Hand-over note after a visit to a contract test laboratory that wears dental filling and crown materials for their manufacturers. It builds and runs its own rigs, and the present ones only bite straight up and down.

They need a six-axis parallel chewing robot: a moving lower jaw that bites a specimen against a fixed upper tooth. Five machines a year.

**Work**
- Specimens are discs 20 mm across and 4 mm thick. The tooth is a 6 mm steatite ball. Tests run dry, indoors.
- Plain bites at 1.6 a second, opening 10 mm. Grinding bites at 1.2 a second, with 2 mm of slide in contact.
- Contact force 20 to 120 N, known within 5 N while grinding sideways.
- At chewing height the jaw moves 10 mm to any side and turns 3 degrees about any axis.
- Slow hard bites of 1,000 N, within 5 mm of the disc's centre.
- In a hard closing the jaw must give way: not below 200 N, then by at least 10 mm before it goes solid.
- Later tooling may add 2 kg to the lower jaw.
- 40 mm clear above the specimen for changing it, without touching the tooth's setting.
- If power is cut, the jaw stays where it is.

**Place**
- 850 x 850 mm of bench, not counting plugs at the back, and 950 mm of headroom. At most 90 kg.
- The bench has M10 inserts on a 100 mm grid.
- Their control cabinet exists: six 48 V DC amplifiers of 5 A each, a 5 V supply, and a force input that can trip the drives. Its leads end in 15-way female D-subs for the drives and a 9-way male one for force.

**Maker**
A small instrument workshop that mills and turns short batches. It has no gear-hobbing machine, and one fitter assembles each rig.

---

## What the bites ask

The hard bite governs strength: 1,000 N down and, at a friction of 0.3, 300 N sideways. Grinding at 120 N gives 36 N sideways and governs stiffness and play. The plain bite governs speed.

## Six legs that aim at the specimen

Three pairs of legs lean inward from a 660 mm base to a 260 mm platform. At chewing height each leg measures about 333 mm between joint centres and leans 24.5 degrees. The middle line of each pair meets the machine's axis 13 mm above the specimen's face, so a sideways force there hardly tips the platform. The pedestal lifts the specimen to that place.

Worst leg in a hard bite, when the jaw's give is used up and the platform stands 11 mm higher:
- share of the bite: 1,000 / (6 x 0.915) = 182 N
- sideways push: 300 / (3 x 0.402) = 249 N
- bite 5 mm off centre, and an offset that is now 32 mm: at most 65 N

That is under 500 N. I size each leg for 1,000 N, which leaves room for other tooling.

The stroke is 100 mm between limit switches, with 2.5 mm more to each hard stop. Chewing happens 51 mm above the lower limit.

## Getting 1,000 N from a 0.25 N m motor

| Choice | Taken | Rejected, and why |
|---|---|---|
| Motor's place | Beside the leg, square to it | In line: motor and encoder add 83 mm of leg and about 73 mm of height. That makes 931 of the 950 mm, with no room for a reducer |
| Reduction | Two-start worm, 12.5 : 1 | Motor straight on the screw: it needs 1,090 x 6 / (2π x 0.54) = 1.9 N m |
| Screw | Greased Tr14 x 6 | Ball screw: 1,000 N would come back as about 0.03 N m at the motor, against under 0.01 N m here, and call for a brake |
| Upper frame | Three 50 mm columns | One rear column: a 255 mm arm would lift the tooth 1.9 mm at 1,000 N |

One motor turn moves the leg 6 x 2 / 25 = 0.48 mm, so 7,000 rpm gives 56 mm/s. With 35% efficiency and 90 N of nut drag, 1,000 N takes 0.24 N m. The motor draws 4.5 A at 0.25 N m, within the amplifier's 5 A.

Plain bites need π x 1.6 x 10 x 0.91 = 46 mm/s. Accelerating the rotor takes about 0.15 N m (2.5 x 10⁻⁵ kg m² x 6,000 rad/s²).

The worm wheel is throated and therefore bought. A leg's push runs through the lower 6200 bearing straight into the lug cap. It is under half of that bearing's static rating of about 2.4 kN. A sprung second half in the nut, set to 100 N, takes up the thread's play when a leg pulls.

## Joints without shake

A ball joint at the foot would let the side-mounted motor roll round the leg. A gimbal on four 609 bearings stops that. Picked shims preload each pair.

The top joints are 22 mm across, with honed ears that have 0.01 mm of play on their pins. Their seats slope 30 degrees, close to the legs' own lean. The 3 mm cross pin is the slimmest piece that bears the leg's push: 500 N on 7.1 mm² is 71 MPa of shear, and a hardened dowel bears about 1,000.

## Stiff in chewing, soft in a hard closing

Six springs of 4.75 N/mm are compressed 8.8 mm at rest, which makes 251 N. The table's own weight takes about 17 N of that, and below the rest it stands still. It then sinks 11.4 mm, to 576 N, where two central bosses meet and carry the rest. A single central guide would need the space of those bosses and of the force lead, so six 8 mm shafts guide the table in pairs of lined bushes.

At 120 N the springs still hold the table up with 114 N, which resists 114 x 39 mm = 4.4 N m of tipping. Grinding brings 36 x 41 mm = 1.5 N m.

The load cell sits under the specimen. A ball spline above it takes the side force, so the cell feels the bite alone. The spline bears 300 x 26.5 mm + 1,000 x 5 mm = 13 N m in a hard bite, of its 19. The cell is rated at 1 kN and safe to 1.5 kN. Its shim is lapped until the holder lands on the boss at 1.3 to 1.45 kN.

## Holding the upper tooth

The 30 mm shaft slides 48 mm and is clamped by a split collar. Its M5 screw at 6 N m pulls about 6 kN and presses each half with about 12 kN. At a friction of 0.1 that holds 2.4 kN.

The 40 mm centre bar sees about 30 MPa at the shaft's bore from the bite, and about 45 with the side force. Bar and back bar together bend about 0.1 mm at 1,000 N, without counting the braces.

## Pieces at five machines a year

Nothing here repays a permanent mould or a die.

| Pieces | Material | Process, and what it asks |
|---|---|---|
| Base plate, gusset | Aluminium 6061-T6 | Routed; cable channels all in the underside |
| Columns, frame bars | 6061-T6 | Sawn from bar, ends milled |
| Cable cover, socket plate | 5052-H32 | Laser-cut flat |
| Gear housing | A356 | Sand-cast solid: 1.5 degrees of draft, 2.5 mm of stock on four faces |
| Lug cap, joint block | 7075-T6 | Turned; milled |
| Worm | 16MnCr5 | Turned, case-hardened, ground |
| Wedge, gimbal bracket | 6061-T6 | Milled |
| Gimbal barrel; trunnions and lug pins | Steel C45; 42CrMo4 | Turned |
| Forks | 42CrMo4 | Turned, milled; ears hardened and honed |
| Push rod; outer tube; rod guide | Stainless 304; 6061-T6; acetal | Turned |
| Motor cover, lid | PA12 | Powder-printed; the cover is open at both ends, so plugs are mated inside |
| Platform, pedestal, discs, cup | 6061-T6 | Milled or turned |
| Stylus shaft; stylus | Stainless 303; 316 | Turned |

Aluminium matters most in the base. The same 25 mm plate in steel would weigh about 70 kg by itself.

## Cables

Each leg has one 7 mm cable. It leaves the motor cover by a gland, hangs in a slack loop, and is clipped on top of the base. It then runs in a covered channel, past a second clip, to a 15-way male D-sub in the rear edge. The force lead drops through the hollow pedestal to a plug under the platform, then goes on to the 9-way socket.

## Assembly and service

1. Build each leg on the bench, from wedge to upper fork, and set it on two dowels in the base.
2. Build the sprung table and bolt it to the platform.
3. Run the legs in 10 mm, lower the platform, and run them out. Each fork's stub slides into its block and is locked by one set screw.
4. Lay and cover the cables with the base on trestles, then erect the columns and top frame. For one fitter, the finished 75 kg call for a hoist.

To take a leg out, prop the platform, slacken the fork's set screw and run the leg in. Then take off the lid and the board, slide the motor cover off with its cable, and draw two wedge screws. The leg is homed again afterwards.

## Check against the brief

| Target | Verdict |
|---|---|
| 1.6 bites a second, 10 mm | Speed met: 46 of 56 mm/s, about 50 with a slow landing. Motor heating, and the short time left for contact, to be tested |
| Grinding at 1.2 a second, 2 mm slide | Speed met, with a 10 mm opening: π x 1.2 x (10 x 0.91 + 2 x 0.42) = 37 of 56 mm/s; path to be tested |
| 20 to 120 N, known within 5 N | To be tested: the cell is good to 2.5 N, spline friction comes on top and may add 2.5 N, or a freer spline is needed |
| 10 mm sideways, 3 degrees | Met: with the opening, under 25 mm of leg travel, of 49, and about 5 degrees of swing at the gimbals, of 10 |
| 1,000 N bite | Met by calculation for leg (under 500 of 1,000 N), spline (13 of 19 N m) and clamp (2.4 kN). Missed at the ball: it touches its seat's flat floor at one point, where over 4,000 MPa (Hertz) would dent the stylus. The seat must be made round, and the ball then tested |
| Gives above 200 N, by 10 mm | Met at nominal spring force only: 251 N, less about 17 for the table and 20 for later tooling, leaves 214; 11.4 mm. With that tooling, springs 6% weak would miss it, so each module is to be measured, and a weak one shimmed under its springs; those shims aren't in the model yet |
| 2 kg of tooling | Met: about 4 N more on each leg |
| Disc 20 x 4 mm, 6 mm ball | Ball met. The disc is drawn at 19.9 mm in a 20 mm seat; for discs of a full 20 mm the seat must be bored about 0.1 mm wider, so their tolerance is to be asked |
| 40 mm for changing | Met: 57 mm, with the tooth set 34 mm up |
| Jaw stays without power | To be tested: friction alone holds it |
| 850 x 850 x 950 mm | Met: cable loops reach about 380 mm from the centre lines; 858 mm high with the shaft fully up |
| 90 kg | Met by estimate, about 75 kg |
| M10 grid, cabinet | Met: eight holes at 200 and 300 mm from the centre lines; connectors match, and motors draw 4.5 of 5 A. To be asked: its pin layout, and whether its 5 V supply gives 1.5 A |

Weak spots that stay open:
- There are no brakes. If the jaw creeps without power, each motor needs one.
- The cell works at its full rating in the hardest bite, and 20 N over it with later tooling, which calls for a larger cell or its maker's consent.
- Landing at 2 mm/s may overshoot by some 8 N, which is much at a 20 N bite. Light bites must land more slowly, with less time in contact.
- Hard bites rely on the cabinet. It must hold the legs to 3 mm/s and trip at 1.2 kN, against 350 N in normal chewing. Whether it can is a question for the laboratory.

design.py (build123d, millimetres) builds the pieces and their assembly, and ends with product, the parts list, where each made piece names the folder of its shop programs. Its other words: bodies: what moves as one, the first standing still; joins: how the copies of a body hold; joints: a tree, each at 0 in the pose drawn; stops: copies that meet at the end of a range; loops: pins that close a linkage; couples: gears, screws, belts and cables; springs: their two ends; cables: drawn only; order: each copy with the way it comes from, and how far; show: about six seconds of the product at work; carries: the load of its use; yearly: how many are made in a year; spec: the ratings, loads, sizes and flows of such a product; drives: what moves each axis; tools: tool points with their payload. Part 1 of 4:

FILE: design.py
"""Six-axis chewing simulator: a Stewart platform with a sprung specimen cup, under a fixed stylus."""

import functools
import math

from build123d import *


# ---------------------------------------------------------------- standard sizes
PITCH = {3: 0.5, 4: 0.7, 5: 0.8, 6: 1, 8: 1.25, 10: 1.5, 12: 1.75}  # metric coarse
TAP_DRILL = {3: 2.5, 4: 3.3, 5: 4.2, 6: 5, 8: 6.8, 10: 8.5, 12: 10.2}
CLEAR = {3: 3.4, 4: 4.5, 5: 5.5, 6: 6.6, 8: 9, 10: 11, 12: 13.5}
HEAD = {3: 5.5, 4: 7, 5: 8.5, 6: 10, 8: 13, 10: 16, 12: 18}  # ISO 4762
COUNTERBORE = {4: 8, 5: 10, 6: 11, 8: 14, 10: 20, 12: 20}
SINK = {4: 4.5, 6: 6.5, 12: 13}  # counterbores that just hide the head
KEY = {3: 2.5, 4: 3, 5: 4, 6: 5, 8: 6, 12: 10}
SUNK = 2.24  # ISO 10642: head over thread
FINE, RELIEF = 1, 1.6  # pitch of all fine threads, and how far their reliefs lie under size
LEAD_IN = 0.5  # chamfer at seats, spigots and shaft ends
RUN = 0.04  # play of running and slip fits, off the shaft
CLOSE = 0.03  # play of the spring module's ground shafts, and of the forks' stubs
PIN_PLAY = 0.01  # the forks' ears are honed to their own cross pins
TIGHT = 0.02  # bores that pins and sleeves are pressed into lie this far under size
N7 = 0.015  # and the seats of ball bearings this far, within ISO 286 N7
B609, B6200, B6900 = (9, 24, 7), (10, 30, 9), (10, 22, 6)  # ball bearings: bore, outside, width
BALLS, BALL_D = 10, 3.4  # the gimbals' bearings are open, and greased
SHIM_T = 0.5  # DIN 988 shims, picked in steps of 0.05 to leave each pair of bearings lightly preloaded

# ---------------------------------------------------------------- base
BASE, BASE_T, BASE_OPENING = 660, 25, 250
BENCH_HOLES = [(a * u, b * v) for u, v in ((200, 300), (300, 200)) for a in (1, -1) for b in (1, -1)]  # for M10 bench bolts
BENCH_SINK, FOOT_THREAD, WEDGE_THREAD, PANEL_THREAD = 11, 13, 16, 10
JIG_HOLES, JIG_HOLE_D = [(0, 165), (0, -165)], 9
PAIRS = (330, 90, 210)  # where the three pairs of legs stand
CABLE_HOLE_R, CABLE_HOLE_D = 205, 20  # one between the wedges of each pair
CHANNEL_W, CHANNEL_DEEP, MOUTH_L = 24, 13, 12  # straight channels in the underside; under its hole each is as deep as the bays
CHANNEL_X, CHANNEL_Y = 110, 280  # where they end in the bays, and a second clip grips each cable
LEG_CABLE, CELL_CABLE, CABLE_APART = 7, 3, 4.8  # diameters; from a channel's middle to each leg cable
CLIP_W, CLIP_T, CLIP_BEND, CLIP_HOLE, CLIP_ARM, CLIP_END = 10, 1.2, 1, 4.4, 8, 5  # nylon P-clips; the arm runs from the cable to the screw
CLIP_GRIP, CLIP_WASHER, CLIP_THREAD = 2 * CLIP_T + 0.2, 0.8, 8
CLIP_R, CELL_CLIP_Y = 136, -45  # the clips on top of the base: from its centre, and the load cell's beside its pair
CELL_GRIP_AT = (-152, 281.5)  # the clip of the load cell's lead in its bay
BAYS, BAY_R, BAY_DEEP = [(-122, 126), (0, 90), (122, 126)], 8, 20  # middle and width of the rooms behind the sockets
BAY_STEPS = [(270, CHANNEL_DEEP), (298, BAY_DEEP)]  # where each of their two depths begins
HATCH_T, HATCH_REBATE, HATCH_PLAY = 3, 3.2, 0.3  # one cover, let into the underside, shuts channels and bays
HATCH_W, HATCH_L, HATCH_Y = 44, 380, 260  # width of its three arms; length and front edge of its rear bar
HATCH_ROW, HATCH_PITCH, HATCH_BAR_SCREWS, HATCH_THREAD = 17, 125, [(180, 265), (52, 305)], 6.5  # its M3 screws
PANEL_L, PANEL_H, PANEL_T, PANEL_Z, PANEL_R = 400, 22, 2, 12.5, 2  # socket plate on the rear edge
PANEL_SCREWS = (-193, -52, 52, 193)
LEG_SOCKETS, CELL_SOCKET = (81, 124, 22, -22, -124, -81), -168  # legs 1 to 6, as their cables lie, then the load cell
LEG_WAYS, CELL_WAYS = 15, 9

# ---------------------------------------------------------------- columns and top frame
COLUMNS = [(0, -255), (225, 110), (-225, 110)]
COLUMN_D, COLUMN_GAP, COLUMN_SEAT = 50, 615, 2  # free height between foot and cap; depth of their seats
COLUMN_L, COLUMN_SEAT_D, COLUMN_THREAD = COLUMN_GAP + 2 * COLUMN_SEAT, COLUMN_D + 0.2, 28
PAD, PAD_CORNER, FOOT_T, CAP_T, PAD_HOLES = 130, 3, 12, 25, 80  # feet and caps
FRONT_CAP_SCREWS = [(0, -45), (0, 45), (45, 15), (-45, 15)]
REAR_CAP_SCREWS = [(-45, 0), (0, -45)]
CAP_GRIP = 16  # metal under the heads of the frame screws
BAR, BAR_R, BRACE_ANGLE = 40, 3, 60
APEX_Y, BACK_Y, BACK_L = COLUMNS[0][1] - PAD / 2, COLUMNS[1][1], 516
BACK_FACE = BACK_Y - BAR / 2
BAR_THREAD = 20
GUSSET_T, GUSSET_X, GUSSET_Y, GUSSET_GRIP = 15, 145, -176, 6
GUSSET_SCREWS = [(0, -140), (0, 72), (100, -140), (-100, -140), (60, BACK_Y), (-60, BACK_Y)]
Z_FOOT = BASE_T + FOOT_T
Z_CAP = Z_FOOT + COLUMN_GAP
Z_BAR = Z_CAP + CAP_T
Z_TOP = Z_BAR + BAR

# ---------------------------------------------------------------- upper holder
PLATE, PLATE_T, ROD_PITCH, Z_GUIDE = 130, 12, 100, 602
PLATE_SCREWS, PLATE_THREAD = [(0, 48), (0, -48)], 17
STUD_L, NUT_WAY = 205, 24  # the holder rods; the holes that their nuts enter in the gusset
STUD_TOP = Z_GUIDE + STUD_L
COLLAR_D, COLLAR_H = 23, 20
SHAFT_D, SHAFT_L, SHAFT_WAY, Z_SHAFT = 30, 264, 31, 546
CLAMP_D, CLAMP_H, CLAMP_R, CLAMP_SLIT, CLAMP_EAR = 48, 20, 19.5, 1.5, 6
CLAMP_FIXINGS, CLAMP_THREAD = (55, 125), 11  # angles of its two screws
STYLUS_D, STYLUS_T, STYLUS_SHANK, STYLUS_SHANK_L = 31, 7, 10, 16  # socket 10 H7
STYLUS_NOSE, STYLUS_NOSE_L, BALL, BALL_SEAT = 14, 5, 6, 3
STYLUS_SCREW_Z, GUIDE_SCREW_Z, GUIDE_SCREW_THREAD = 9, Z_GUIDE + PLATE_T / 2 - Z_SHAFT, 12  # along the shaft

# ---------------------------------------------------------------- gimbals
SLOPE = 30
WEDGE_R, GIMBAL_Y = 250.5, 92  # middle of a wedge: from the centre, and to the side
WEDGE_W, WEDGE_L, WEDGE_MID, WEDGE_GRIP = 45, 150, 16, 6
WEDGE_SCREWS, WEDGE_DOWELS = [(5, 62), (5, -62)], [(12, 48), (12, -48)]
WEDGE_DOWEL, WEDGE_DOWEL_DEEP, BRACKET_DOWEL, BRACKET_DOWEL_DEEP, BRACKET_THREAD = 6, 9, 4, 7, 11
WEDGE_H = WEDGE_MID + WEDGE_W / 2 * math.tan(math.radians(SLOPE))
BRACKET_W, BRACKET_T, BRACKET_AXIS, BRACKET_GAP, BRACKET_FLOOR, BRACKET_R = 96, 35, 52, 50, 15, 5.5
BRACKET_GRIP, BRACKET_SCREWS, BRACKET_DOWELS = 7, [(0, 12), (0, -12)], [(0, 36), (0, -36)]
SEAT_D, SEAT_DEEP, SHOULDER_D = B609[1] - N7, B609[2] + 1, 19
RIM_D, RIM_T, RIM_ROOM = 27, 1.5, 28  # flange of the F609 bearings in the cheeks, and its counterbore
RIM_DEEP = SEAT_DEEP - B609[2] + RIM_T
BARREL_D, BARREL_L, BARREL_FLAT, BARREL_FLAT_L = 38, 60, 18, 20
BARREL_POCKET, BARREL_FLOOR, BARREL_MOUTH, BARREL_STEP = 20, 11, 26, 6  # stepped pocket that the lug swings in
PIN_HEAD_D, PIN_HEAD_T, SLEEVE_D, TRUNNION_M, TRUNNION_KEY = 13, 2, 16, 8, 4
TRUNNION_SOCKET, TRUNNION_PILOT, SLEEVE_BORE, LUG_PIN_THREAD = 3.5, 5, B609[0] + 0.1, 12
SLEEVE_L, GIMBAL_SHIM_D = BRACKET_W / 2 - SEAT_DEEP - SHIM_T - BARREL_FLAT, 15
TRUNNION_PLAIN, TRUNNION_L = B609[2] + SHIM_T + SLEEVE_L - 3, B609[2] + SHIM_T + SLEEVE_L + TRUNNION_M
LUG_D, LUG_T, LUG_END = 16, 12, 8
LUG_NECK, LUG_FLARE = 26, (17, 21)  # between these heights the lug widens to its neck
SPACER_L = BARREL_L / 2 - SEAT_DEEP - SHIM_T - LUG_T / 2
LUG_PIN_L = 2 * (B609[2] + SHIM_T + SPACER_L) + LUG_T - 0.4
LUG_WASHER = (6.4, 12, 1.6)  # ISO 7089, under the lug pin's screw: it bears on 41 mm2 of the bearing's inner ring

# ---------------------------------------------------------------- leg: z runs up the leg from the gimbal's centre, x outward
STROKE, OVERRUN = 100, 2.5  # from limit switch to limit switch, and from each on to its hard stop
HOUSING_D, HOUSING_Z0, HOUSING_Z1 = 47, 30, 86
DRUM_D, DRUM_X, WORM_Y, WORM_Z = 58, 24, -24, 52  # the cross barrel that holds the worm
DRAFT, CAST_STOCK, CAST_FILLET = 1.5, 2.5, 2
LUG_CAP_T, LUG_CAP_BEVEL = 5, 4.5  # the cap's flange, and the bevel on the side away from the drum
LUG_CAP_PILOT, LUG_CAP_PLAY, LUG_CAP_FLOOR, BEARING_SHOULDER = 36, 0.02, 28.5, 25  # H7/g6, bored in line with the upper bearing's seat
LUG_CAP_PCD, LUG_CAP_THREAD, LUG_CAP_DOWEL, LUG_CAP_DOWEL_DEEP = 41.5, 8, 3, 6  # four M3 screws hold the cap, and a dowel clocks its eye
MODULE, TEETH, STARTS, HELIX, PRESSURE, BACKLASH = 1.25, 25, 2, 8.8, 20, 0.1  # worm stage 12.5 : 1
WHEEL_PD = MODULE * TEETH / math.cos(math.radians(HELIX))
WORM_PD = MODULE * STARTS / math.sin(math.radians(HELIX))
WORM_LEAD = STARTS * math.pi * MODULE / math.cos(math.radians(HELIX))
WORM_ROOT, WORM_TIP = WORM_PD / 2 - 1.25 * MODULE, WORM_PD / 2 + MODULE
WHEEL_D, WHEEL_FACE, WHEEL_L, WHEEL_HUB, KEY_W, KEY_L, KEYWAY = 35, 12, 16, 15, 3, 10, 6.4  # DIN 6885 key 3 x 3
WORM_L, WORM_HUB, WORM_HUB_END, WORM_SHOULDER, WORM_GROOVE = 20, 13, 24, 12, 1
JOURNAL = B6900[0] + 0.01  # ISO 286 m5
WORM_WAY, WORM_WAY_L, WORM_SHIM_BORE = B6900[1], DRUM_X + WORM_SHOULDER + B6900[2], 16  # one H7 bore holds both of the worm's bearings
WORM_BORE, WORM_BORE_L, DRIVE_PIN, DRIVE_PIN_L, DRIVE_PIN_Z = 6.2, 10, 2, 10, -2.5  # the motor's shaft is loose in the worm
DRIVE_SLOT, DRIVE_SLOT_L = DRIVE_PIN + 0.1, 4.5  # and drives it by a cross pin in this slot
PLUG_D, PLUG_T, PLUG_M, PLUG_L = 24, 2, 16, 5.5
PLUG_PINS, PLUG_PIN_D, PLUG_PIN_DEEP, PLUG_DIMPLE = 15, 3, 1.5, 6
FILLER, FILLER_THREAD = (22, 0), 9  # on the drum's back: 5 g of synthetic worm-gear grease, NLGI 1, go in here, onto the wheel
Z_LOWER, Z_UPPER = WORM_Z - WHEEL_L / 2 - B6200[2], WORM_Z + WHEEL_L / 2  # the screw's bearings
SHIM_BORE, Z_SHIM = 22, Z_LOWER - SHIM_T
CAP_ROOM = HOUSING_D + 1
SCREW_D, SCREW_LEAD, SCREW_TAIL = 14, 6, 6  # Tr14 x 6 (P3)
THRUST_D, THRUST_L = 15, 6  # the screw's solid collar bears on 78 mm2 of the upper bearing's inner ring
NUT_D, NUT_T, NUT_L, ROD_M, MAGNET_T = 22, 14, 30, 18, 3
SKIRT_BORE, SKIRT_L, SKIRT_LIP = 20, 12, 1.2  # the nut's skirt holds its second half, the follower
FOLLOWER_L, FOLLOWER_LUG, FOLLOWER_PLAY = 6, 3, 0.1  # it has 0.6 left to rise as the threads wear
NUT_SPRING, NUT_SPRING_FREE = (15.6, 19.6, 4.2), 6.3  # bore, outside and fitted height; free height
NUT_PRELOAD = 100  # N: a leg pulls with 16 at most in grinding at 120 N, and with 57 at 300 N, so the nut stays on its flanks
NUT_LOCK_M, NUT_LOCK_L, NUT_LOCK_Z = 3, 3, 6  # two set screws in the rod's wall bottom in the nut and carry its torque
Z_FLOOR, STOP_T, STOP_L, STOP_BORE, STOP_FLAT = 73, 4, 11, 16, 10.4  # foot of the stop sleeve, under the tube
STOP_H, STOP_WAY, STOP_NOTCH, STOP_ACCESS = 136, 23, 3.2, 5  # its length and bore, the notch for its key screw, the holes for the nut's
Z_TUBE, Z_HOME = Z_FLOOR + STOP_T, Z_FLOOR + STOP_L + OVERRUN
Z_TIP, TIP_T = Z_HOME + NUT_L + STROKE + OVERRUN, 5  # guide on the screw's tip
TUBE_D, TUBE_BORE, TUBE_L, TUBE_THREAD = 32, 28, 151, HOUSING_Z1 - Z_TUBE + 1
HOOK_D, HOOK_Z, STOP_D = 4, TUBE_L - 14, TUBE_BORE - 0.2  # the tube's hole for a DIN 1810 B hook spanner, which the guide closes
ROD_D, ROD_BORE, ROD_L, ROD_THREAD = 22, 17, 137, 15
GUIDE_L, GUIDE_T, GUIDE_NOSE, GUIDE_PLAY, SEAL_CORD, SEAL_GROOVE, SEAL_W = 18, 6, 25, 0.1, 1.5, 24.5, 2  # O-ring squeezed 17%
GUIDE_M, GUIDE_THREAD, GUIDE_FLATS = 29, 8, 30  # the guide screws into the tube's mouth
STRIP_L, STRIP_W, STRIP_T, STRIP_Y, Z_STRIP = 126, 6, 0.8, 12.7, 80  # board with the two limit sensors, let into the stop sleeve
STRIP_SEAT, WINDOW_W, WINDOWS = STRIP_W + 0.2, 5, [(0, 26), (108, 126)]  # its seat, and the windows for its parts
# Each sensor sees one pole only, and trips as the magnet's middle passes it, where the field turns over by 110 mT a mm; it stays on for 8 mm more.
LIMIT_SENSORS = [Z_HOME + NUT_T + MAGNET_T / 2 - Z_STRIP + x for x in (0, STROKE)]
LIMIT_LEAD, LIMIT_HOLE, LEAD_SLEEVE = (-11.8, 75.2), 2.8, (-15, 7)  # y and z of its lead through the housing; its sleeve's ends
END_T, END_SPIGOT, END_STUD, JOINT_M, LOCK_T, LOCK_FLATS, TOMMY_D, TOMMY_L = 8, 10, 16, 10, 5, 19, 3, 40

# ---------------------------------------------------------------- motor: z runs out along its shaft from the drum's face
FLANGE_D, FLANGE_T, FLANGE_RIM, FLANGE_SPIGOT = 62, 3, 3, 57
FLANGE_NOSE = DRUM_X - WORM_SHOULDER - B6900[2] - SHIM_T  # it centres the flange and holds the worm's bearings in
MOTOR_D, MOTOR_L, MOTOR_SHAFT, MOTOR_SHAFT_L, MOTOR_PILOT, MOTOR_PILOT_L = 48, 72, 6, 12, 18, 2
MOTOR_SCREW_R, MOTOR_SCREW_ANGLES, MOTOR_SCREW_SINK = 19, (90, 180, 270), 2
ENCODER_D, ENCODER_L, POST_R = 22, 11, 16.5
MOTOR_TAGS = [(-1.5, -19), (6.5, -19)]
MAIN_PLUG, MOTOR_PLUG, ENCODER_PLUG, LIMIT_PLUG = (-2, 0), (2.5, -23.8), (1.8, 21.5), (13.8, 21.5)  # mouths of the leg board's headers
BOARD_D, BOARD_T, BOARD_POST_L, LID_POST_L = 56, 1.6, 15, 10
PEG_D, PEG_BACK, MAIN_PEGS = 3, 4.6, 13.7  # the pegs of the Micro-Fit headers
Z_BOARD = MOTOR_L + BOARD_POST_L
COVER_L, COVER_D1, COVER_WALL, COVER_BOSS, COVER_BOSS_L, COVER_SINK = 106, 75, 2.2, 16, 4, 1.7
Z_LID, LID_PEG_L, LID_PLAY, LID_BOSS = COVER_L - COVER_WALL, 3, 0.3, 9  # the cover's end is a lid, pegged into its two ears
EAR_R, EAR_TIP, EAR_L, EAR_RAMP = 11, 44, 42, 7
GLAND_Z, GLAND_SEAT, GLAND_PAD, GLAND_PAD_T, GLAND_NUT_T = 92.5, 38, 19, 5, 2.8  # M12 x 1.5 cable gland

# ---------------------------------------------------------------- top joints
CROSS_R, CROSS_Y, CROSS_Z = 86.5, 86.5, 343.5  # a joint's centre: outward, to the side, up
FORK_D, FORK_GAP, FORK_ROOT, FORK_TIP, FORK_FLANK, FORK_BLEND = 22, 11, 7, 5, 12, 5.5
EAR_LAND, EAR_BEVEL_L, EAR_BEVEL_R = 8.5, 5, 5  # an ear's inner face between its 45 degree bevels; how far past the pin they go, and their run-out
EAR_BEVEL_Y = (EAR_LAND - FORK_GAP) / 2 + EAR_BEVEL_R * math.sqrt(2)  # where the axes of two run-outs meet, in the middle of the slot
UPPER_FORK_L, LOWER_FORK_L = 22, 28
STUB_D, STUB_L, STUB_DIMPLE, CONE_POINT = 10, 9, 4, 0.375  # a cone-point set screw in the dimple clocks and holds each upper fork
CROSS, BIG_PIN, BIG_PIN_L, SMALL_PIN, SMALL_PIN_L = FORK_GAP - 0.1, 6, 21, 3, 20
PIN_WAY = SMALL_PIN + 0.2  # both pins are pressed into the block; the small one passes through the big one
BLOCKS = (270, 30, 150)
BLOCK_X0, BLOCK_X1, BLOCK_W, BLOCK_T, BLOCK_SCREWS = 88, 125, 68, 18, [(94, 0), (112, 0)]
BLOCK_DOWELS, BLOCK_DOWEL, BLOCK_DOWEL_DEEP = [(94, 26), (94, -26)], 4, 7

# ---------------------------------------------------------------- platform and lower tooling
PLATFORM_D, PLATFORM_T, Z_PLATFORM = 260, 18, 373
RECESS_R, RECESS_D, RECESS_DEEP = 103, 44, 10
PILOT_D, PILOT_L, PEDESTAL_PCD = 40, 3, 90  # six M6 on 90, pilot 40 H7
LEAD_WAY, COUPLER_D, COUPLER_L, COUPLER_M, COUPLER_THREAD = 12, 10, 30, 8, 7  # the load cell's M8 plug passes the bore
COUPLER_Y = -20  # its socket is clipped under the platform
DISC_D, PEDESTAL_T, NECK_D, NECK_L, NECK_PCD, NECK_GRIP = 122, 13, 55, 21, 40, 15
NECK_PILOT, LOWER_T, LOWER_BOSS, BOSS_D = 24, 11, 6, 20
SPRING_GAP, SPRING_TRAVEL, SPRING_PCD, SPRING_ANGLE = 28, 11.4, 90, 48
UPPER_T, TABLE_D, TABLE_T = 24, 143, 11
UPPER_BOSS = SPRING_GAP - LOWER_BOSS - SPRING_TRAVEL  # the two bosses meet at 575 N and pass any more force on
SPRING_D, SPRING_WIRE, SPRING_COILS, SPRING_L, SPRING_FREE = 16.5, 1.9, 9, 36, 44.8  # 4.75 N/mm, 42 N of preload each, 620 MPa at the most
SPRING_CUP_D, SPRING_CUP_H, SPRING_SEAT, SPRING_FLOOR, SPRING_POCKET = 20, 12, 17, 1, 5
CUP_RECESS = SPRING_L + SPRING_FLOOR - SPRING_POCKET - SPRING_GAP  # of each spring cup in the upper disc
GUIDE_PIN, GUIDE_PIN_L, GUIDE_PIN_THREAD = 8, 48, 11  # shafts that stand fast in the lower disc
GUIDE_SPIGOT = LOWER_T - SPRING_POCKET  # each is pressed in to its shoulder, and ends flush under its washer
GUIDE_SLEEVE_D, GUIDE_SLEEVE_L, GUIDE_RIM_D, GUIDE_RIM_T = 12, 30.5, 15.5, 1.5  # sleeves in the upper disc, 41 to 72 under the bite
BUSH_D, BUSH_L, WASHER = 10, 8, (5.3, 15, 1.2)  # a PTFE-lined bush, ISO 3547, in each end of a sleeve; the washers on the shafts' ends
HEAD_ROOM, HEAD_ROOM_DEEP = 16, 8  # for the upper screws, which rise into the cup's floor as the table sinks
CUP_T, CUP_D, CUP_BORE, CUP_H, CUP_PCD = 10, 110, 98, 56, 127
CELL_BOSS_D, CELL_BOSS_L = 38, 24  # the upper disc's boss stands up through the cup's floor, to the specimen holder
CELL_D, CELL_T, CELL_BUTTON, CELL_SHIM_BORE, CELL_ROOM = 19, 6.5, (4, 1), 13, 19.5  # the load cell lies at the bottom of its bore
CELL_GAP = 0.12  # the cell's shim is lapped until the holder lands on the boss at 1.3 to 1.45 kN; the boss bears any more
SPLINE_D, SPLINE_L, SPLINE_NUT_D, SPLINE_NUT_L = 13, 38, 24, 36  # a ball spline stands on the cell and takes all shear, moment and torque
SPLINE_BALL, SPLINE_CLIP, SPLINE_CLIP_PLAY, SPLINE_M = 2, (16, 1), 0.2, 8  # its balls; the circlip under its nut; the holder's thread
SPLINE_KEYWAY, SPLINE_KEYWAY_L = (4.1, 1.5), 27  # width and depth, and length
SPLINE_SCREW_ANGLE, SPLINE_SCREW_DROP = 297, 7.5  # the set screw in the boss, under the holder, which keys and holds the nut
HOLDER_D, HOLDER_T, HOLDER_STUD, SPECIMEN_D, SPECIMEN_T, SPECIMEN_SEAT = 37, 7, 7.5, 20, 4, 3
HOLDER_FLATS, HOLDER_LIP = 32, 3  # for a thin spanner: at 6 N m the holder bears a grinding bite off its centre
Z_PEDESTAL = Z_PLATFORM + PLATFORM_T
Z_LOWER_DISC = Z_PEDESTAL + PEDESTAL_T + NECK_L
Z_UPPER_DISC = Z_LOWER_DISC + LOWER_T + SPRING_GAP
Z_CUP = Z_UPPER_DISC + UPPER_T
Z_SPRING = Z_LOWER_DISC + LOWER_T - SPRING_POCKET
Z_GUIDE_TOP = Z_SPRING + GUIDE_PIN_L
GUIDE_SINK = Z_CUP - Z_GUIDE_TOP + GUIDE_RIM_T
Z_HOLDER = Z_CUP + CELL_BOSS_L
Z_SPLINE, Z_SPLINE_NUT = Z_HOLDER - SPLINE_L, Z_HOLDER - LEAD_IN - SPLINE_NUT_L
Z_CELL = Z_SPLINE - CELL_T
Z_SPECIMEN = Z_HOLDER + HOLDER_T - SPECIMEN_SEAT
Z_BALL = Z_SHAFT - STYLUS_T - STYLUS_NOSE_L

# ---------------------------------------------------------------- bought units: D-sub sockets (IEC 60807-3) and standoffs
DSUB_HOLES = {9: 25, 15: 33.3}  # from screw to screw; the widths below are so much less
DSUB_FLANGE, DSUB_CUT_OUT, DSUB_SHELL, DSUB_REAR = (-5.9, 12.5), (4.5, 11.4), (7.2, 9.2), (5.8, 10.7)  # and each has its height
DSUB_FLANGE_T, DSUB_SHELL_L, DSUB_REAR_L, DSUB_CUPS, DSUB_NUT = 1, 6, 5, 4, (5, 3.5)
DSUB_PITCH, DSUB_ROWS, DSUB_PIN, DSUB_SCREW, JACK_POST_L = 2.77, 2.84, 1, 3.2, 4
POST_M = 3  # both threads, major diameter
POST_PITCH = 0.5  # thread pitch
POST_STUD = 6  # stud length
POST_AF = 5.5  # width across flats
POST_DEPTH = 6  # female thread depth

UP, DOWN = (Align.CENTER, Align.CENTER, Align.MIN), (Align.CENTER, Align.CENTER, Align.MAX)


def sin(degrees):
    return math.sin(math.radians(degrees))


def cos(degrees):
    return math.cos(math.radians(degrees))


def tan(degrees):
    return math.tan(math.radians(degrees))


def polar(radius, angles):
    return [(radius * cos(a), radius * sin(a)) for a in angles]


def circle_of(diameter, count, start=0):
    return polar(diameter / 2, [start + 360 * k / count for k in range(count)])


def square_of(side):
    return [(a * side / 2, b * side / 2) for a, b in ((1, 1), (-1, 1), (-1, -1), (1, -1))]


# ---------------------------------------------------------------- half sections of the turned pieces: (diameter, z, chamfer)
C = LEAD_IN
COLLAR = [(12, 0), (COLLAR_D, 0, C), (COLLAR_D, COLLAR_H, 1), (12, COLLAR_H)]
CLAMP = [(SHAFT_D, 0, C), (CLAMP_D, 0, C), (CLAMP_D, CLAMP_H, 1), (SHAFT_D, CLAMP_H, C)]
SHAFT = [(0, 0), (SHAFT_D - RUN, 0, C), (SHAFT_D - RUN, SHAFT_L, 1), (0, SHAFT_L)]
STYLUS = [(0, BALL_SEAT - STYLUS_T - STYLUS_NOSE_L), (BALL, BALL_SEAT - STYLUS_T - STYLUS_NOSE_L), (BALL, -STYLUS_T - STYLUS_NOSE_L),
          (BALL + 2, -STYLUS_T - STYLUS_NOSE_L), (STYLUS_NOSE, -STYLUS_T), (STYLUS_D, -STYLUS_T, 1), (STYLUS_D, 0),
          (STYLUS_SHANK - RUN, 0), (STYLUS_SHANK - RUN, STYLUS_SHANK_L, C), (0, STYLUS_SHANK_L)]
BARREL = [(SEAT_D, -BARREL_L / 2, C), (BARREL_D, -BARREL_L / 2, 1), (BARREL_D, BARREL_L / 2, 1), (SEAT_D, BARREL_L / 2, C),
          (SEAT_D, BARREL_L / 2 - SEAT_DEEP), (SHOULDER_D, BARREL_L / 2 - SEAT_DEEP),
          (SHOULDER_D, SEAT_DEEP - BARREL_L / 2), (SEAT_D, SEAT_DEEP - BARREL_L / 2)]
TRUNNION = [(0, -TRUNNION_L), (TRUNNION_M, -TRUNNION_L, 0.7), (TRUNNION_M, -TRUNNION_PLAIN), (B609[0], 1 - TRUNNION_PLAIN),
            (B609[0], 0), (PIN_HEAD_D, 0), (PIN_HEAD_D, PIN_HEAD_T, C), (0, PIN_HEAD_T)]
SLEEVE = [(SLEEVE_BORE, 0, 0.3), (SLEEVE_D, 0, 0.3), (SLEEVE_D, SLEEVE_L - 3), (PIN_HEAD_D, SLEEVE_L - 1.5),
          (PIN_HEAD_D, SLEEVE_L), (SLEEVE_BORE, SLEEVE_L, 0.3)]
LUG_PIN = [(0, -LUG_PIN_L), (B609[0], -LUG_PIN_L, 0.4), (B609[0], 0), (PIN_HEAD_D, 0), (PIN_HEAD_D, PIN_HEAD_T, C), (0, PIN_HEAD_T)]
SPACER = [(SLEEVE_BORE, 0, 0.3), (PIN_HEAD_D, 0, 0.3), (PIN_HEAD_D, SPACER_L, 0.3), (SLEEVE_BORE, SPACER_L, 0.3)]
LUG_CAP = [(0, -LUG_END), (LUG_D, -LUG_END, 2), (LUG_D, LUG_FLARE[0]), (LUG_NECK, LUG_FLARE[1]),
           (LUG_NECK, HOUSING_Z0 - LUG_CAP_T), (HOUSING_D, HOUSING_Z0 - LUG_CAP_T, C), (HOUSING_D, HOUSING_Z0), (LUG_CAP_PILOT - LUG_CAP_PLAY, HOUSING_Z0),
           (LUG_CAP_PILOT - LUG_CAP_PLAY, Z_LOWER + B6200[2], 1), (B6200[1], Z_LOWER + B6200[2], C), (B6200[1], Z_SHIM),
           (BEARING_SHOULDER, Z_SHIM), (BEARING_SHOULDER, LUG_CAP_FLOOR), (0, LUG_CAP_FLOOR)]
WORM = [(0, -WORM_SHOULDER - B6900[2]), (JOURNAL, -WORM_SHOULDER - B6900[2], C), (JOURNAL, -WORM_SHOULDER), (WORM_HUB, -WORM_SHOULDER),
        (WORM_HUB, -WORM_L / 2), (WORM_PD + 2 * MODULE, -WORM_L / 2, 1), (WORM_PD + 2 * MODULE, WORM_L / 2, 1), (WORM_HUB, WORM_L / 2),
        (WORM_HUB, WORM_SHOULDER), (JOURNAL, WORM_SHOULDER), (JOURNAL, WORM_HUB_END, C), (0, WORM_HUB_END)]
PLUG = [(0, -PLUG_L), (PLUG_M, -PLUG_L, 0.7), (PLUG_M, -1.5), (PLUG_M - RELIEF, -1.5), (PLUG_M - RELIEF, 0), (PLUG_D, 0), (PLUG_D, PLUG_T, C), (0, PLUG_T)]
FLANGE = [(MOTOR_PILOT, -FLANGE_NOSE), (WORM_WAY - RUN, -FLANGE_NOSE, 0.3), (WORM_WAY - RUN, 0), (FLANGE_D, 0, C), (FLANGE_D, FLANGE_T),
          (FLANGE_SPIGOT, FLANGE_T), (FLANGE_SPIGOT, FLANGE_T + FLANGE_RIM, C), (MOTOR_D + 0.6, FLANGE_T + FLANGE_RIM), (MOTOR_D + 0.6, FLANGE_T),
          (MOTOR_PILOT, FLANGE_T, C)]
STOP = [(STOP_BORE, 0, 0.3), (TUBE_D - 1.2, 0, C), (TUBE_D - 1.2, STOP_T), (STOP_D, STOP_T), (STOP_D, STOP_H, C), (STOP_WAY, STOP_H, C),
        (STOP_WAY, STOP_L), (STOP_BORE, STOP_L)]
TUBE = [(TUBE_BORE, 0, 0.3), (TUBE_D, 0, 0.6), (TUBE_D, TUBE_L, 0.3), (TUBE_BORE, TUBE_L, C)]
ROD = [(ROD_M, 0), (ROD_D, 0, 0.3), (ROD_D, ROD_L, C), (ROD_M, ROD_L), (ROD_M, ROD_L - ROD_THREAD), (ROD_BORE, ROD_L - ROD_THREAD),
       (ROD_BORE, ROD_THREAD), (ROD_M, ROD_THREAD)]
GUIDE = [(ROD_D + GUIDE_PLAY, -GUIDE_L, C), (TUBE_BORE - 0.1, -GUIDE_L, C), (TUBE_BORE - 0.1, -GUIDE_THREAD), (GUIDE_M, 0.5 - GUIDE_THREAD),
         (GUIDE_M, -1.5), (GUIDE_M - RELIEF, -1.5), (GUIDE_M - RELIEF, 0), (TUBE_D, 0), (TUBE_D, 1.5),
         (GUIDE_NOSE, GUIDE_T), (ROD_D + GUIDE_PLAY, GUIDE_T, 0.3), (ROD_D + GUIDE_PLAY, SEAL_W), (SEAL_GROOVE, SEAL_W),
         (SEAL_GROOVE, 0), (ROD_D + GUIDE_PLAY, 0)]
TIP = [(CLEAR[5], 0), (ROD_BORE - 0.3, 0, 0.3), (ROD_BORE - 0.3, TIP_T, C), (CLEAR[5], TIP_T)]
ROD_END = [(0, -END_SPIGOT), (ROD_M, -END_SPIGOT, 0.7), (ROD_M, -2), (ROD_M - RELIEF, -2), (ROD_M - RELIEF, 0), (ROD_D, 0), (ROD_D, END_T, 0.3),
           (JOINT_M - RELIEF, END_T), (JOINT_M - RELIEF, END_T + 1.5), (JOINT_M, END_T + 1.5), (JOINT_M, END_T + END_STUD, 0.7), (0, END_T + END_STUD)]
LOCK = [(JOINT_M, 0), (ROD_D, 0, 0.3), (ROD_D, LOCK_T, 0.3), (JOINT_M, LOCK_T)]
UPPER_FORK = [(0, -FORK_TIP), (FORK_D, -FORK_TIP), (FORK_D, UPPER_FORK_L, 0.3), (STUB_D - CLOSE, UPPER_FORK_L),
              (STUB_D - CLOSE, UPPER_FORK_L + STUB_L, 0.7), (0, UPPER_FORK_L + STUB_L)]
LOWER_FORK = [(0, -FORK_TIP), (FORK_D, -FORK_TIP), (FORK_D, LOWER_FORK_L, 0.3), (0, LOWER_FORK_L)]
CROSS_PIN = [(0, -BIG_PIN_L / 2), (BIG_PIN, -BIG_PIN_L / 2, 0.4), (BIG_PIN, BIG_PIN_L / 2, 0.4), (0, BIG_PIN_L / 2)]
PEDESTAL_H = PEDESTAL_T + NECK_L
PEDESTAL = [(LEAD_WAY, -PILOT_L, C), (PILOT_D - RUN, -PILOT_L, C), (PILOT_D - RUN, 0), (DISC_D, 0, C), (DISC_D, PEDESTAL_T, 1), (NECK_D, PEDESTAL_T),
            (NECK_D, PEDESTAL_H, C), (NECK_PILOT - RUN, PEDESTAL_H), (NECK_PILOT - RUN, PEDESTAL_H + PILOT_L, C), (LEAD_WAY, PEDESTAL_H + PILOT_L, C)]
LOWER_DISC = [(LEAD_WAY, PILOT_L + 1), (NECK_PILOT, PILOT_L + 1), (NECK_PILOT, 0, C), (DISC_D, 0, C), (DISC_D, LOWER_T, C), (BOSS_D, LOWER_T),
              (BOSS_D, LOWER_T + LOWER_BOSS, C), (LEAD_WAY, LOWER_T + LOWER_BOSS, C)]
CELL_FLOOR, SPLINE_SEAT, CELL_BOSS_TOP = (z - Z_UPPER_DISC for z in (Z_CELL - SHIM_T, Z_SPLINE_NUT, Z_HOLDER - CELL_GAP))
UPPER_DISC = [(LEAD_WAY, -UPPER_BOSS, C), (BOSS_D, -UPPER_BOSS, C), (BOSS_D, 0), (DISC_D, 0, C), (DISC_D, UPPER_T - TABLE_T),
              (TABLE_D, UPPER_T - TABLE_T, C), (TABLE_D, UPPER_T, C), (CELL_BOSS_D - RUN, UPPER_T), (CELL_BOSS_D - RUN, CELL_BOSS_TOP, C),
              (SPLINE_NUT_D, CELL_BOSS_TOP, C), (SPLINE_NUT_D, SPLINE_SEAT), (CELL_ROOM, SPLINE_SEAT, C), (CELL_ROOM, CELL_FLOOR), (LEAD_WAY, CELL_FLOOR)]
CUP = [(CELL_BOSS_D, 0, C), (TABLE_D, 0, C), (TABLE_D, CUP_T, 1), (CUP_D, CUP_T), (CUP_D, CUP_T + CUP_H, C), (CUP_BORE, CUP_T + CUP_H, C),
       (CUP_BORE, CUP_T), (CELL_BOSS_D, CUP_T)]
GUIDE_SHAFT = [(0, -GUIDE_SPIGOT), (GUIDE_PIN, -GUIDE_SPIGOT, C), (GUIDE_PIN, 0), (GUIDE_SLEEVE_D, 0), (GUIDE_SLEEVE_D, SPRING_POCKET, C),
               (GUIDE_PIN - CLOSE, SPRING_POCKET), (GUIDE_PIN - CLOSE, GUIDE_PIN_L, C), (0, GUIDE_PIN_L)]
GUIDE_SLEEVE = [(BUSH_D, -GUIDE_SLEEVE_L, 0.3), (GUIDE_SLEEVE_D, -GUIDE_SLEEVE_L, 0.3), (GUIDE_SLEEVE_D, -GUIDE_RIM_T), (GUIDE_RIM_D, -GUIDE_RIM_T),
                (GUIDE_RIM_D, 0, 0.3), (BUSH_D, 0, 0.3)]
SPRING_CUP = [(SPRING_SEAT, -SPRING_CUP_H, C), (SPRING_CUP_D, -SPRING_CUP_H, C), (SPRING_CUP_D, 0, 0.3), (GUIDE_SLEEVE_D + 0.2, 0),
              (GUIDE_SLEEVE_D + 0.2, -SPRING_FLOOR), (SPRING_SEAT, -SPRING_FLOOR)]
HOLDER = [(0, -HOLDER_STUD), (SPLINE_M, -HOLDER_STUD, 0.7), (SPLINE_M, -1.5), (SPLINE_M - RELIEF, -1.5), (SPLINE_M - RELIEF, 0), (HOLDER_D, 0, 1),
          (HOLDER_D, HOLDER_T, 1), (SPECIMEN_D, HOLDER_T, C), (SPECIMEN_D, HOLDER_T - SPECIMEN_SEAT), (0, HOLDER_T - SPECIMEN_SEAT)]


# ---------------------------------------------------------------- features that many pieces share
def corners(profile):
    """A half section as (radius, z), with its chamfers cut."""
    plain, out = [Vector(p[0] / 2, p[1]) for p in profile], []
    for k, (p, here) in enumerate(zip(profile, plain)):
        sides = (plain[k - 1], plain[(k + 1) % len(plain)])
        out += [here + (q - here).normalized() * p[2] for q in sides] if len(p) > 2 else [here]
    return [(p.X, p.Y) for p in out]


def half_section(profile):
    with BuildSketch(Plane.XZ) as section:
        with BuildLine():
            Polyline(corners(profile), close=True)
        make_face()
    return section.sketch


def cutter(profile):
    with BuildPart(mode=Mode.PRIVATE) as tool:
        revolve(half_section(profile), Axis.Z)
    return tool.part


def point_of(drill):
    """Length of a 118 degree drill point."""
    return drill / 2 * tan(31)


def pilot_depth(m, depth, pitch=None):
    return depth + 2.5 * (pitch or PITCH[m])


def tapped_hole(m, depth, pitch=None):
    drill, end = m - pitch if pitch else TAP_DRILL[m], pilot_depth(m, depth, pitch)
    add(cutter([(0, 0), (m, 0), (m, -depth), (drill, -depth), (drill, -end), (0, -end - point_of(drill))]), mode=Mode.SUBTRACT)


def reamed_hole(d, depth, deeper=1):
    """A blind hole for a dowel or a shank, drilled 0.2 under and a little deeper."""
    pilot = [(d - 0.2, -depth), (d - 0.2, -depth - deeper)] if deeper else []
    add(cutter([(0, 0), (d + 0.6, 0), (d, -0.3), (d, -depth), *pilot, (0, -depth - deeper - point_of(d - 0.2))]), mode=Mode.SUBTRACT)


def seat(d, depth):
    """A flat-bottomed bore with its lead-in."""
    add(cutter([(0, 0), (d + 2 * LEAD_IN, 0), (d, -LEAD_IN), (d, -depth), (0, -depth)]), mode=Mode.SUBTRACT)


def drilled_hole(d, depth):
    add(cutter([(0, 0), (d, 0), (d, -depth), (0, -depth - point_of(d))]), mode=Mode.SUBTRACT)


def hex_socket(key, z, depth):
    with BuildSketch(top(z)) as socket:
        RegularPolygon(key / 2, 6, major_radius=False)
    extrude(socket.sketch, -depth, mode=Mode.SUBTRACT)


def screw_hole(m, sink):
    CounterBoreHole(CLEAR[m] / 2, COUNTERBORE[m] / 2, sink)


def sunk_hole(m):
    CounterSinkHole(CLEAR[m] / 2, SUNK * m / 2, counter_sink_angle=90)


def top(z):
    return Plane.XY.offset(z)


def under(z):
    """The underside at that height, with x kept; y counts backward there."""
    return Plane((0, 0, z), x_dir=(1, 0, 0), z_dir=(0, 0, -1))


def from_below(points, z):
    return Locations(*[Location((x, y, z), (180, 0, 0)) for x, y in points])


def from_above(points, z):
    return Locations(*[(x, y, z) for x, y in points])


def pad_outline(side):
    with BuildSketch() as outline:
        Rectangle(side, side)
        chamfer(outline.vertices(), PAD_CORNER)
    return outline.sketch


def turned(profile):
    with BuildPart() as piece:
        revolve(half_section(profile), Axis.Z)
    return piece.part


# ---------------------------------------------------------------- where the legs stand
def wedge_place(leg):
    return Rot(0, 0, PAIRS[leg // 2]) * Pos(WEDGE_R, GIMBAL_Y * (1 if leg % 2 else -1), BASE_T)


WEDGE_SEAT = Pos(0, 0, WEDGE_MID) * Rot(0, -SLOPE, 0)
LEGS = range(6)
WEDGES = [wedge_place(k) for k in LEGS]
BRACKETS = [w * WEDGE_SEAT for w in WEDGES]
GIMBALS = [Plane(b * Pos(0, 0, BRACKET_AXIS)) for b in BRACKETS]
FORKS = [Plane(Rot(0, 0, PAIRS[k // 2]) * Pos(CROSS_R, CROSS_Y * (1 if k % 2 else -1), CROSS_Z) * Rot(0, -SLOPE, 0)) for k in LEGS]
LEG_L = (FORKS[0].origin - GIMBALS[0].origin).length
HOUSINGS = [Plane(g.origin, x_dir=g.y_dir.cross(f.origin - g.origin), z_dir=f.origin - g.origin) for g, f in zip(GIMBALS, FORKS)]
BARRELS = [Plane(g.origin, x_dir=h.x_dir, z_dir=h.x_dir.cross(g.y_dir)) for g, h in zip(GIMBALS, HOUSINGS)]
CROSSES = [Plane(f.origin, x_dir=f.x_dir, z_dir=f.x_dir.cross(h.z_dir.cross(f.x_dir))) for f, h in zip(FORKS, HOUSINGS)]
RODS = [Plane(h.origin, x_dir=c.y_dir.cross(h.z_dir), z_dir=h.z_dir) for h, c in zip(HOUSINGS, CROSSES)]
DRUM_FACE = Plane((DRUM_X, WORM_Y, WORM_Z), x_dir=(0, 1, 0), z_dir=(1, 0, 0))  # in a leg: the motor's frame
DRUM_BACK = Plane((-DRUM_X, WORM_Y, WORM_Z), x_dir=(0, 1, 0), z_dir=(-1, 0, 0))
MOTORS = [Plane(h.location * DRUM_FACE.location) for h in HOUSINGS]
Z_ROD_END = LEG_L - LOWER_FORK_L - LOCK_T - END_T
Z_ROD = Z_ROD_END - ROD_L
Z_NUT = Z_ROD - MAGNET_T - NUT_T
LEG_RANGE = [Z_HOME - Z_NUT, Z_HOME - Z_NUT + STROKE]
MOTOR_SCREWS = polar(MOTOR_SCREW_R, MOTOR_SCREW_ANGLES)
LIMIT_SPOT = (LIMIT_LEAD[0] - WORM_Y, LIMIT_LEAD[1] - WORM_Z)  # on the drum's face
POSTS = circle_of(2 * POST_R, 3)
BOARD_PEGS = [*[(MAIN_PLUG[0] + PEG_BACK, side * MAIN_PEGS / 2) for side in (1, -1)], (MOTOR_PLUG[0], MOTOR_PLUG[1] + PEG_BACK)]
LUG_CAP_SCREWS, LUG_CAP_DOWELS = circle_of(LUG_CAP_PCD, 4, 45), circle_of(LUG_CAP_PCD, 1)
KEY_SCREW = Plane((-HOUSING_D / 2, 0, Z_FLOOR + STOP_T / 2), z_dir=(-1, 0, 0))  # in a leg: it clocks the stop sleeve
UPPER_FORKS = [f.location * Rot(0, 0, 0 if k % 2 else 180) for k, f in enumerate(FORKS)]  # each with its dimple toward the rim
STUB_LOCK = Plane((0, STUB_D / 2, UPPER_FORK_L + STUB_L / 2), z_dir=(0, 1, 0))  # in an upper fork: the dimple's mouth
BLOCK_FORKS = [Pos(0, 0, -Z_PLATFORM) * Rot(0, 0, -BLOCKS[1]) * UPPER_FORKS[k] for k in (1, 2)]
BLOCK_SEATS = [Plane(f * Pos(0, 0, UPPER_FORK_L) * Rot(180, 0, 0)) for f in BLOCK_FORKS]
BLOCK_LOCKS = [Plane(f * STUB_LOCK.location) for f in BLOCK_FORKS]
SPRING_SPOTS = circle_of(SPRING_PCD, 6, SPRING_ANGLE)
NECK_SCREWS, CUP_SCREWS = circle_of(NECK_PCD, 3, 30), circle_of(CUP_PCD, 4, 45)
SPLINE_ROWS, SPLINE_TURN = circle_of(SPLINE_D, 2, 90), Rot(0, 0, SPLINE_SCREW_ANGLE)
SPLINE_SCREW = Plane(SPLINE_TURN * Pos(CELL_BOSS_D / 2, 0, Z_HOLDER - SPLINE_SCREW_DROP - Z_UPPER_DISC) * Rot(0, 90, 0))  # in the upper disc
STUDS, SPARE_HOLES = square_of(ROD_PITCH), square_of(PAD_HOLES)[:1]
CABLE_HOLES = polar(CABLE_HOLE_R, PAIRS)
CHANNELS = [(Vector(hole), Vector(x, CHANNEL_Y)) for hole, x in zip(CABLE_HOLES, (CHANNEL_X, 0, -CHANNEL_X))]
CHANNEL_WAYS = [Plane(hole, x_dir=end - hole, z_dir=(0, 0, 1)) for hole, end in CHANNELS]  # x runs along each, from its hole
MOUTHS = [(way.origin, way.from_local_coords((MOUTH_L, 0))) for way in CHANNEL_WAYS]
SOCKETS = [*[(x, LEG_WAYS) for x in LEG_SOCKETS], (CELL_SOCKET, CELL_WAYS)]
JACK_POSTS = [(x + side * DSUB_HOLES[ways] / 2, 0) for x, ways in SOCKETS for side in (1, -1)]
FOOT_SCREWS = [(cx + x, cy + y) for cx, cy in COLUMNS for x, y in square_of(PAD_HOLES)]
CAPS = [Pos(*COLUMNS[0], Z_CAP), Pos(*COLUMNS[1], Z_CAP), Pos(*COLUMNS[2], Z_CAP) * Rot(0, 0, 90)]


def spots(places, points):
    return [tuple((place * Pos(*p)).position)[:2] for place in places for p in points]


def clip_on(place, cable):
    """The screw of a clip whose cable runs along x over this place."""
    return place * Pos(0, cable / 2 + CLIP_ARM)


LEG_CLIPS = [clip_on(Rot(0, 0, a) * Pos(CLIP_R, 0, BASE_T) * Rot(0, 0, turn) * Pos(0, CABLE_APART), LEG_CABLE) for a in PAIRS for turn in (180, 0)]
CELL_CLIP = clip_on(Rot(0, 0, PAIRS[2]) * Pos(CLIP_R, CELL_CLIP_Y, BASE_T), CELL_CABLE)
COUPLER_CLIP = clip_on(Pos(-COUPLER_L / 2, COUPLER_Y, Z_PLATFORM) * Rot(180, 0, 0), COUPLER_D)
LEG_GRIPS = [clip_on(Plane(end, x_dir=(end - hole) * side, z_dir=(0, 0, -1)).location * Pos(0, CABLE_APART, -CHANNEL_DEEP), LEG_CABLE)
             for hole, end in CHANNELS for side in (1, -1)]
CELL_GRIP = clip_on(Pos(*CELL_GRIP_AT, CHANNEL_DEEP) * Rot(0, 180, 0), CELL_CABLE)

CLIP_SCREWS, GRIP_SCREWS, COUPLER_SCREW = (spots(clips, [(0, 0)]) for clips in ([*LEG_CLIPS, CELL_CLIP], [*LEG_GRIPS, CELL_GRIP], [COUPLER_CLIP]))
HATCH_SCREWS = [*[spot for way, (hole, end) in zip(CHANNEL_WAYS, CHANNELS) for x in range(0, round((end - hole).length - HATCH_W), HATCH_PITCH)
                  for spot in spots([way.location], [(x, HATCH_ROW), (x, -HATCH_ROW)])],
                *[(side * x, y) for x, y in HATCH_BAR_SCREWS for side in (1, -1)]]
CAP_SCREWS = spots(CAPS[:1], FRONT_CAP_SCREWS) + spots(CAPS[1:], REAR_CAP_SCREWS)
BAR_SCREWS = CAP_SCREWS + GUSSET_SCREWS
BACK_BAR_SCREWS = [(x, 0) for x, y in BAR_SCREWS if y > BACK_FACE]
CENTRE_BAR_SCREWS = [(0, y) for x, y in BAR_SCREWS if abs(x) < BAR / 2]
PLATFORM_SCREWS, PLATFORM_DOWELS = (spots([Rot(0, 0, a) for a in BLOCKS], holes) for holes in (BLOCK_SCREWS, BLOCK_DOWELS))
BRACE_L = (BACK_FACE - APEX_Y) / sin(BRACE_ANGLE)  # along its outer face
BRACES = {side: Pos(side * BAR / 2, APEX_Y, Z_BAR + BAR / 2) * Rot(0, 0, 90 - side * (90 - BRACE_ANGLE)) * Pos(0, side * BAR / 2) for side in (1, -1)}


def brace_screws(side):
    here = [p for p in BAR_SCREWS if side * p[0] > BAR / 2 and p[1] < BACK_FACE]
    return spots([BRACES[side].inverse()], here)


# ---------------------------------------------------------------- frame
def hatch_outline(play=0):
    """An arm under each channel, and a bar under the bays that ends at the rear edge."""
    with BuildSketch() as outline:
        for start, end in CHANNELS:
            SlotCenterPoint((start + end) / 2, end, HATCH_W + 2 * play)
        with Locations((0, BASE / 2)):
            RectangleRounded(HATCH_L + 2 * play, BASE - 2 * (HATCH_Y - play), BAY_R + play)
        Rectangle(BASE, BASE, mode=Mode.INTERSECT)
    return outline.sketch


def make_base_plate():
    with BuildPart() as base:
        Box(BASE, BASE, BASE_T, align=UP)
        with Locations(top(BASE_T)):
            Hole(BASE_OPENING / 2)
        with from_above(BENCH_HOLES, BASE_T):
            screw_hole(10, BENCH_SINK)
        with from_above(JIG_HOLES, BASE_T):
            Hole(JIG_HOLE_D / 2)
        with from_above(CABLE_HOLES, BASE_T):
            CounterSinkHole(CABLE_HOLE_D / 2, CABLE_HOLE_D / 2 + 1, counter_sink_angle=90)
        with from_above(FOOT_SCREWS, BASE_T):
            tapped_hole(6, FOOT_THREAD)
        with from_above(spots(WEDGES, WEDGE_SCREWS), BASE_T):
            tapped_hole(8, WEDGE_THREAD)
        with from_above(spots(WEDGES, WEDGE_DOWELS), BASE_T):
            reamed_hole(WEDGE_DOWEL, WEDGE_DOWEL_DEEP, 0)
        extrude(hatch_outline(HATCH_PLAY), HATCH_REBATE, mode=Mode.SUBTRACT)
        for slots, deep in ((CHANNELS, CHANNEL_DEEP), (MOUTHS, BAY_DEEP)):
            with BuildSketch():
                for start, end in slots:
                    SlotCenterPoint((start + end) / 2, end, CHANNEL_W)
            extrude(amount=deep, mode=Mode.SUBTRACT)
        for front, deep in BAY_STEPS:
            with BuildSketch():
                for middle, width in BAYS:
                    with Locations((middle, BASE / 2)):
                        RectangleRounded(width, BASE - 2 * front, BAY_R)
            extrude(amount=deep, mode=Mode.SUBTRACT)
        with from_above(CLIP_SCREWS, BASE_T):
            tapped_hole(4, CLIP_THREAD)
        with from_below(GRIP_SCREWS, CHANNEL_DEEP):
            tapped_hole(4, CLIP_THREAD)
        with from_below(HATCH_SCREWS, HATCH_REBATE):
            tapped_hole(3, HATCH_THREAD)
        with Locations(*[Location((x, BASE / 2, PANEL_Z), (-90, 0, 0)) for x in PANEL_SCREWS]):
            tapped_hole(4, PANEL_THREAD)
    return base.part


def make_cable_cover():
    with BuildPart() as cover:
        extrude(hatch_outline(), HATCH_T)
        with from_below(HATCH_SCREWS, 0):
            sunk_hole(3)
    return cover.part


def d_outline(ways, size):
    with BuildSketch(mode=Mode.PRIVATE) as outline:
        Trapezoid(DSUB_HOLES[ways] - size[0], size[1], 80)
        fillet(outline.vertices(), 2.5)
    return outline.sketch


def socket_cut_outs():
    return [Pos(x, 0) * d_outline(ways, DSUB_CUT_OUT) for x, ways in SOCKETS]


def make_socket_plate():
    with BuildPart() as plate:
        with BuildSketch():
            RectangleRounded(PANEL_L, PANEL_H, PANEL_R)
            add(socket_cut_outs(), mode=Mode.SUBTRACT)
            with Locations(*JACK_POSTS):
                Circle(DSUB_SCREW / 2, mode=Mode.SUBTRACT)
            with Locations(*[(x, 0) for x in PANEL_SCREWS]):
                Circle(CLEAR[4] / 2, mode=Mode.SUBTRACT)
        extrude(amount=PANEL_T)
    return plate.part


def make_column_foot():
    with BuildPart() as foot:
        extrude(pad_outline(PAD), FOOT_T)
        with Locations(top(FOOT_T)):
            seat(COLUMN_SEAT_D, COLUMN_SEAT)
        with from_above(square_of(PAD_HOLES), FOOT_T):
            screw_hole(6, SINK[6])
        with Locations(under(0)):
            sunk_hole(12)
    return foot.part


def make_column():
    with BuildPart() as column:
        Cylinder(COLUMN_D / 2, COLUMN_L, align=UP)
        with Locations(top(COLUMN_L), under(0)):
            tapped_hole(12, COLUMN_THREAD)
    return column.part


def column_cap(screws, spare):
    with BuildPart() as cap:
        extrude(pad_outline(PAD), CAP_T)
        with Locations(top(CAP_T)):
            screw_hole(12, SINK[12])
        with Locations(under(0)):
            seat(COLUMN_SEAT_D, COLUMN_SEAT)
        with from_below(screws, 0):
            screw_hole(8, CAP_T - CAP_GRIP)
        if spare:
            with from_above(spare, CAP_T):
                Hole(CLEAR[6] / 2)
    return cap.part


def make_front_cap():
    return column_cap(FRONT_CAP_SCREWS, [])


def make_rear_cap():
    return column_cap(REAR_CAP_SCREWS, SPARE_HOLES)


def bar_section(plane):
    with BuildSketch(plane) as section:
        RectangleRounded(BAR, BAR, BAR_R)
    return section.sketch


def make_back_bar():
    with BuildPart() as bar:
        extrude(bar_section(Plane.YZ), BACK_L / 2, both=True)
        with from_below(BACK_BAR_SCREWS, -BAR / 2):
            tapped_hole(8, BAR_THREAD)
    return bar.part


def make_centre_bar():
    with BuildPart() as bar:
        extrude(bar_section(Plane.XZ.offset(-BACK_FACE)), BACK_FACE - APEX_Y)
        with Locations(top(BAR / 2)):  # it guides the stylus shaft
            seat(SHAFT_D, BAR)
        with from_above(PLATE_SCREWS, BAR / 2):
            tapped_hole(6, PLATE_THREAD)
        with from_below(CENTRE_BAR_SCREWS, -BAR / 2):
            tapped_hole(8, BAR_THREAD)
    return bar.part


def brace(side):
    """It starts at the tip of its outer face, and is mitred against the centre bar and the back bar."""
    with BuildPart() as bar:
        extrude(bar_section(Plane.YZ), BRACE_L)
        with BuildSketch():
            with BuildLine():
                Polyline((0, -side * BAR / 2), (BRACE_L, -side * BAR / 2), (BRACE_L - BAR / tan(BRACE_ANGLE), side * BAR / 2),
                         (BAR * tan(BRACE_ANGLE), side * BAR / 2), close=True)
            make_face()
        extrude(amount=BAR, both=True, mode=Mode.INTERSECT)
        with from_below(brace_screws(side), -BAR / 2):
            tapped_hole(8, BAR_THREAD)
    return bar.part


def make_right_brace():
    return brace(1)


def make_left_brace():
    return brace(-1)


def gusset_outline():
    """Its slanted edges are flush with the braces."""
    front, knee = BAR / 2 + (GUSSET_Y - APEX_Y) / tan(BRACE_ANGLE), APEX_Y + (GUSSET_X - BAR / 2) * tan(BRACE_ANGLE)
    half = [(front, GUSSET_Y), (GUSSET_X, knee), (GUSSET_X, BACK_Y + BAR / 2)]
    with BuildSketch() as outline:
        Polygon(*half, *[(-x, y) for x, y in reversed(half)], align=None)
    return outline.sketch


def make_gusset():
    with BuildPart() as gusset:
        extrude(gusset_outline(), GUSSET_T)
        with Locations(top(GUSSET_T)):
            Hole(SHAFT_WAY / 2)
        with from_above(STUDS, GUSSET_T):
            Hole(NUT_WAY / 2)
        with from_below(GUSSET_SCREWS, 0):
            screw_hole(8, GUSSET_T - GUSSET_GRIP)
    return gusset.part


# ---------------------------------------------------------------- upper holder
def make_top_plate():
    """Its screws are tightened with the shaft in place, which lines it up with the centre bar."""
    with BuildPart() as plate:
        extrude(pad_outline(PLATE), PLATE_T)
        with Locations(top(PLATE_T)):
            seat(SHAFT_D, PLATE_T)
        with from_above(STUDS, PLATE_T):
            Hole(CLEAR[12] / 2)
        with from_above(PLATE_SCREWS, PLATE_T):
            screw_hole(6, SINK[6])
        with from_below(polar(CLAMP_R, CLAMP_FIXINGS), 0):
            screw_hole(4, SINK[4])
    return plate.part


GUIDE_SCREW = Plane((0, PLATE / 2, PLATE_T / 2), z_dir=(0, 1, 0))  # on the guide plate's rear edge
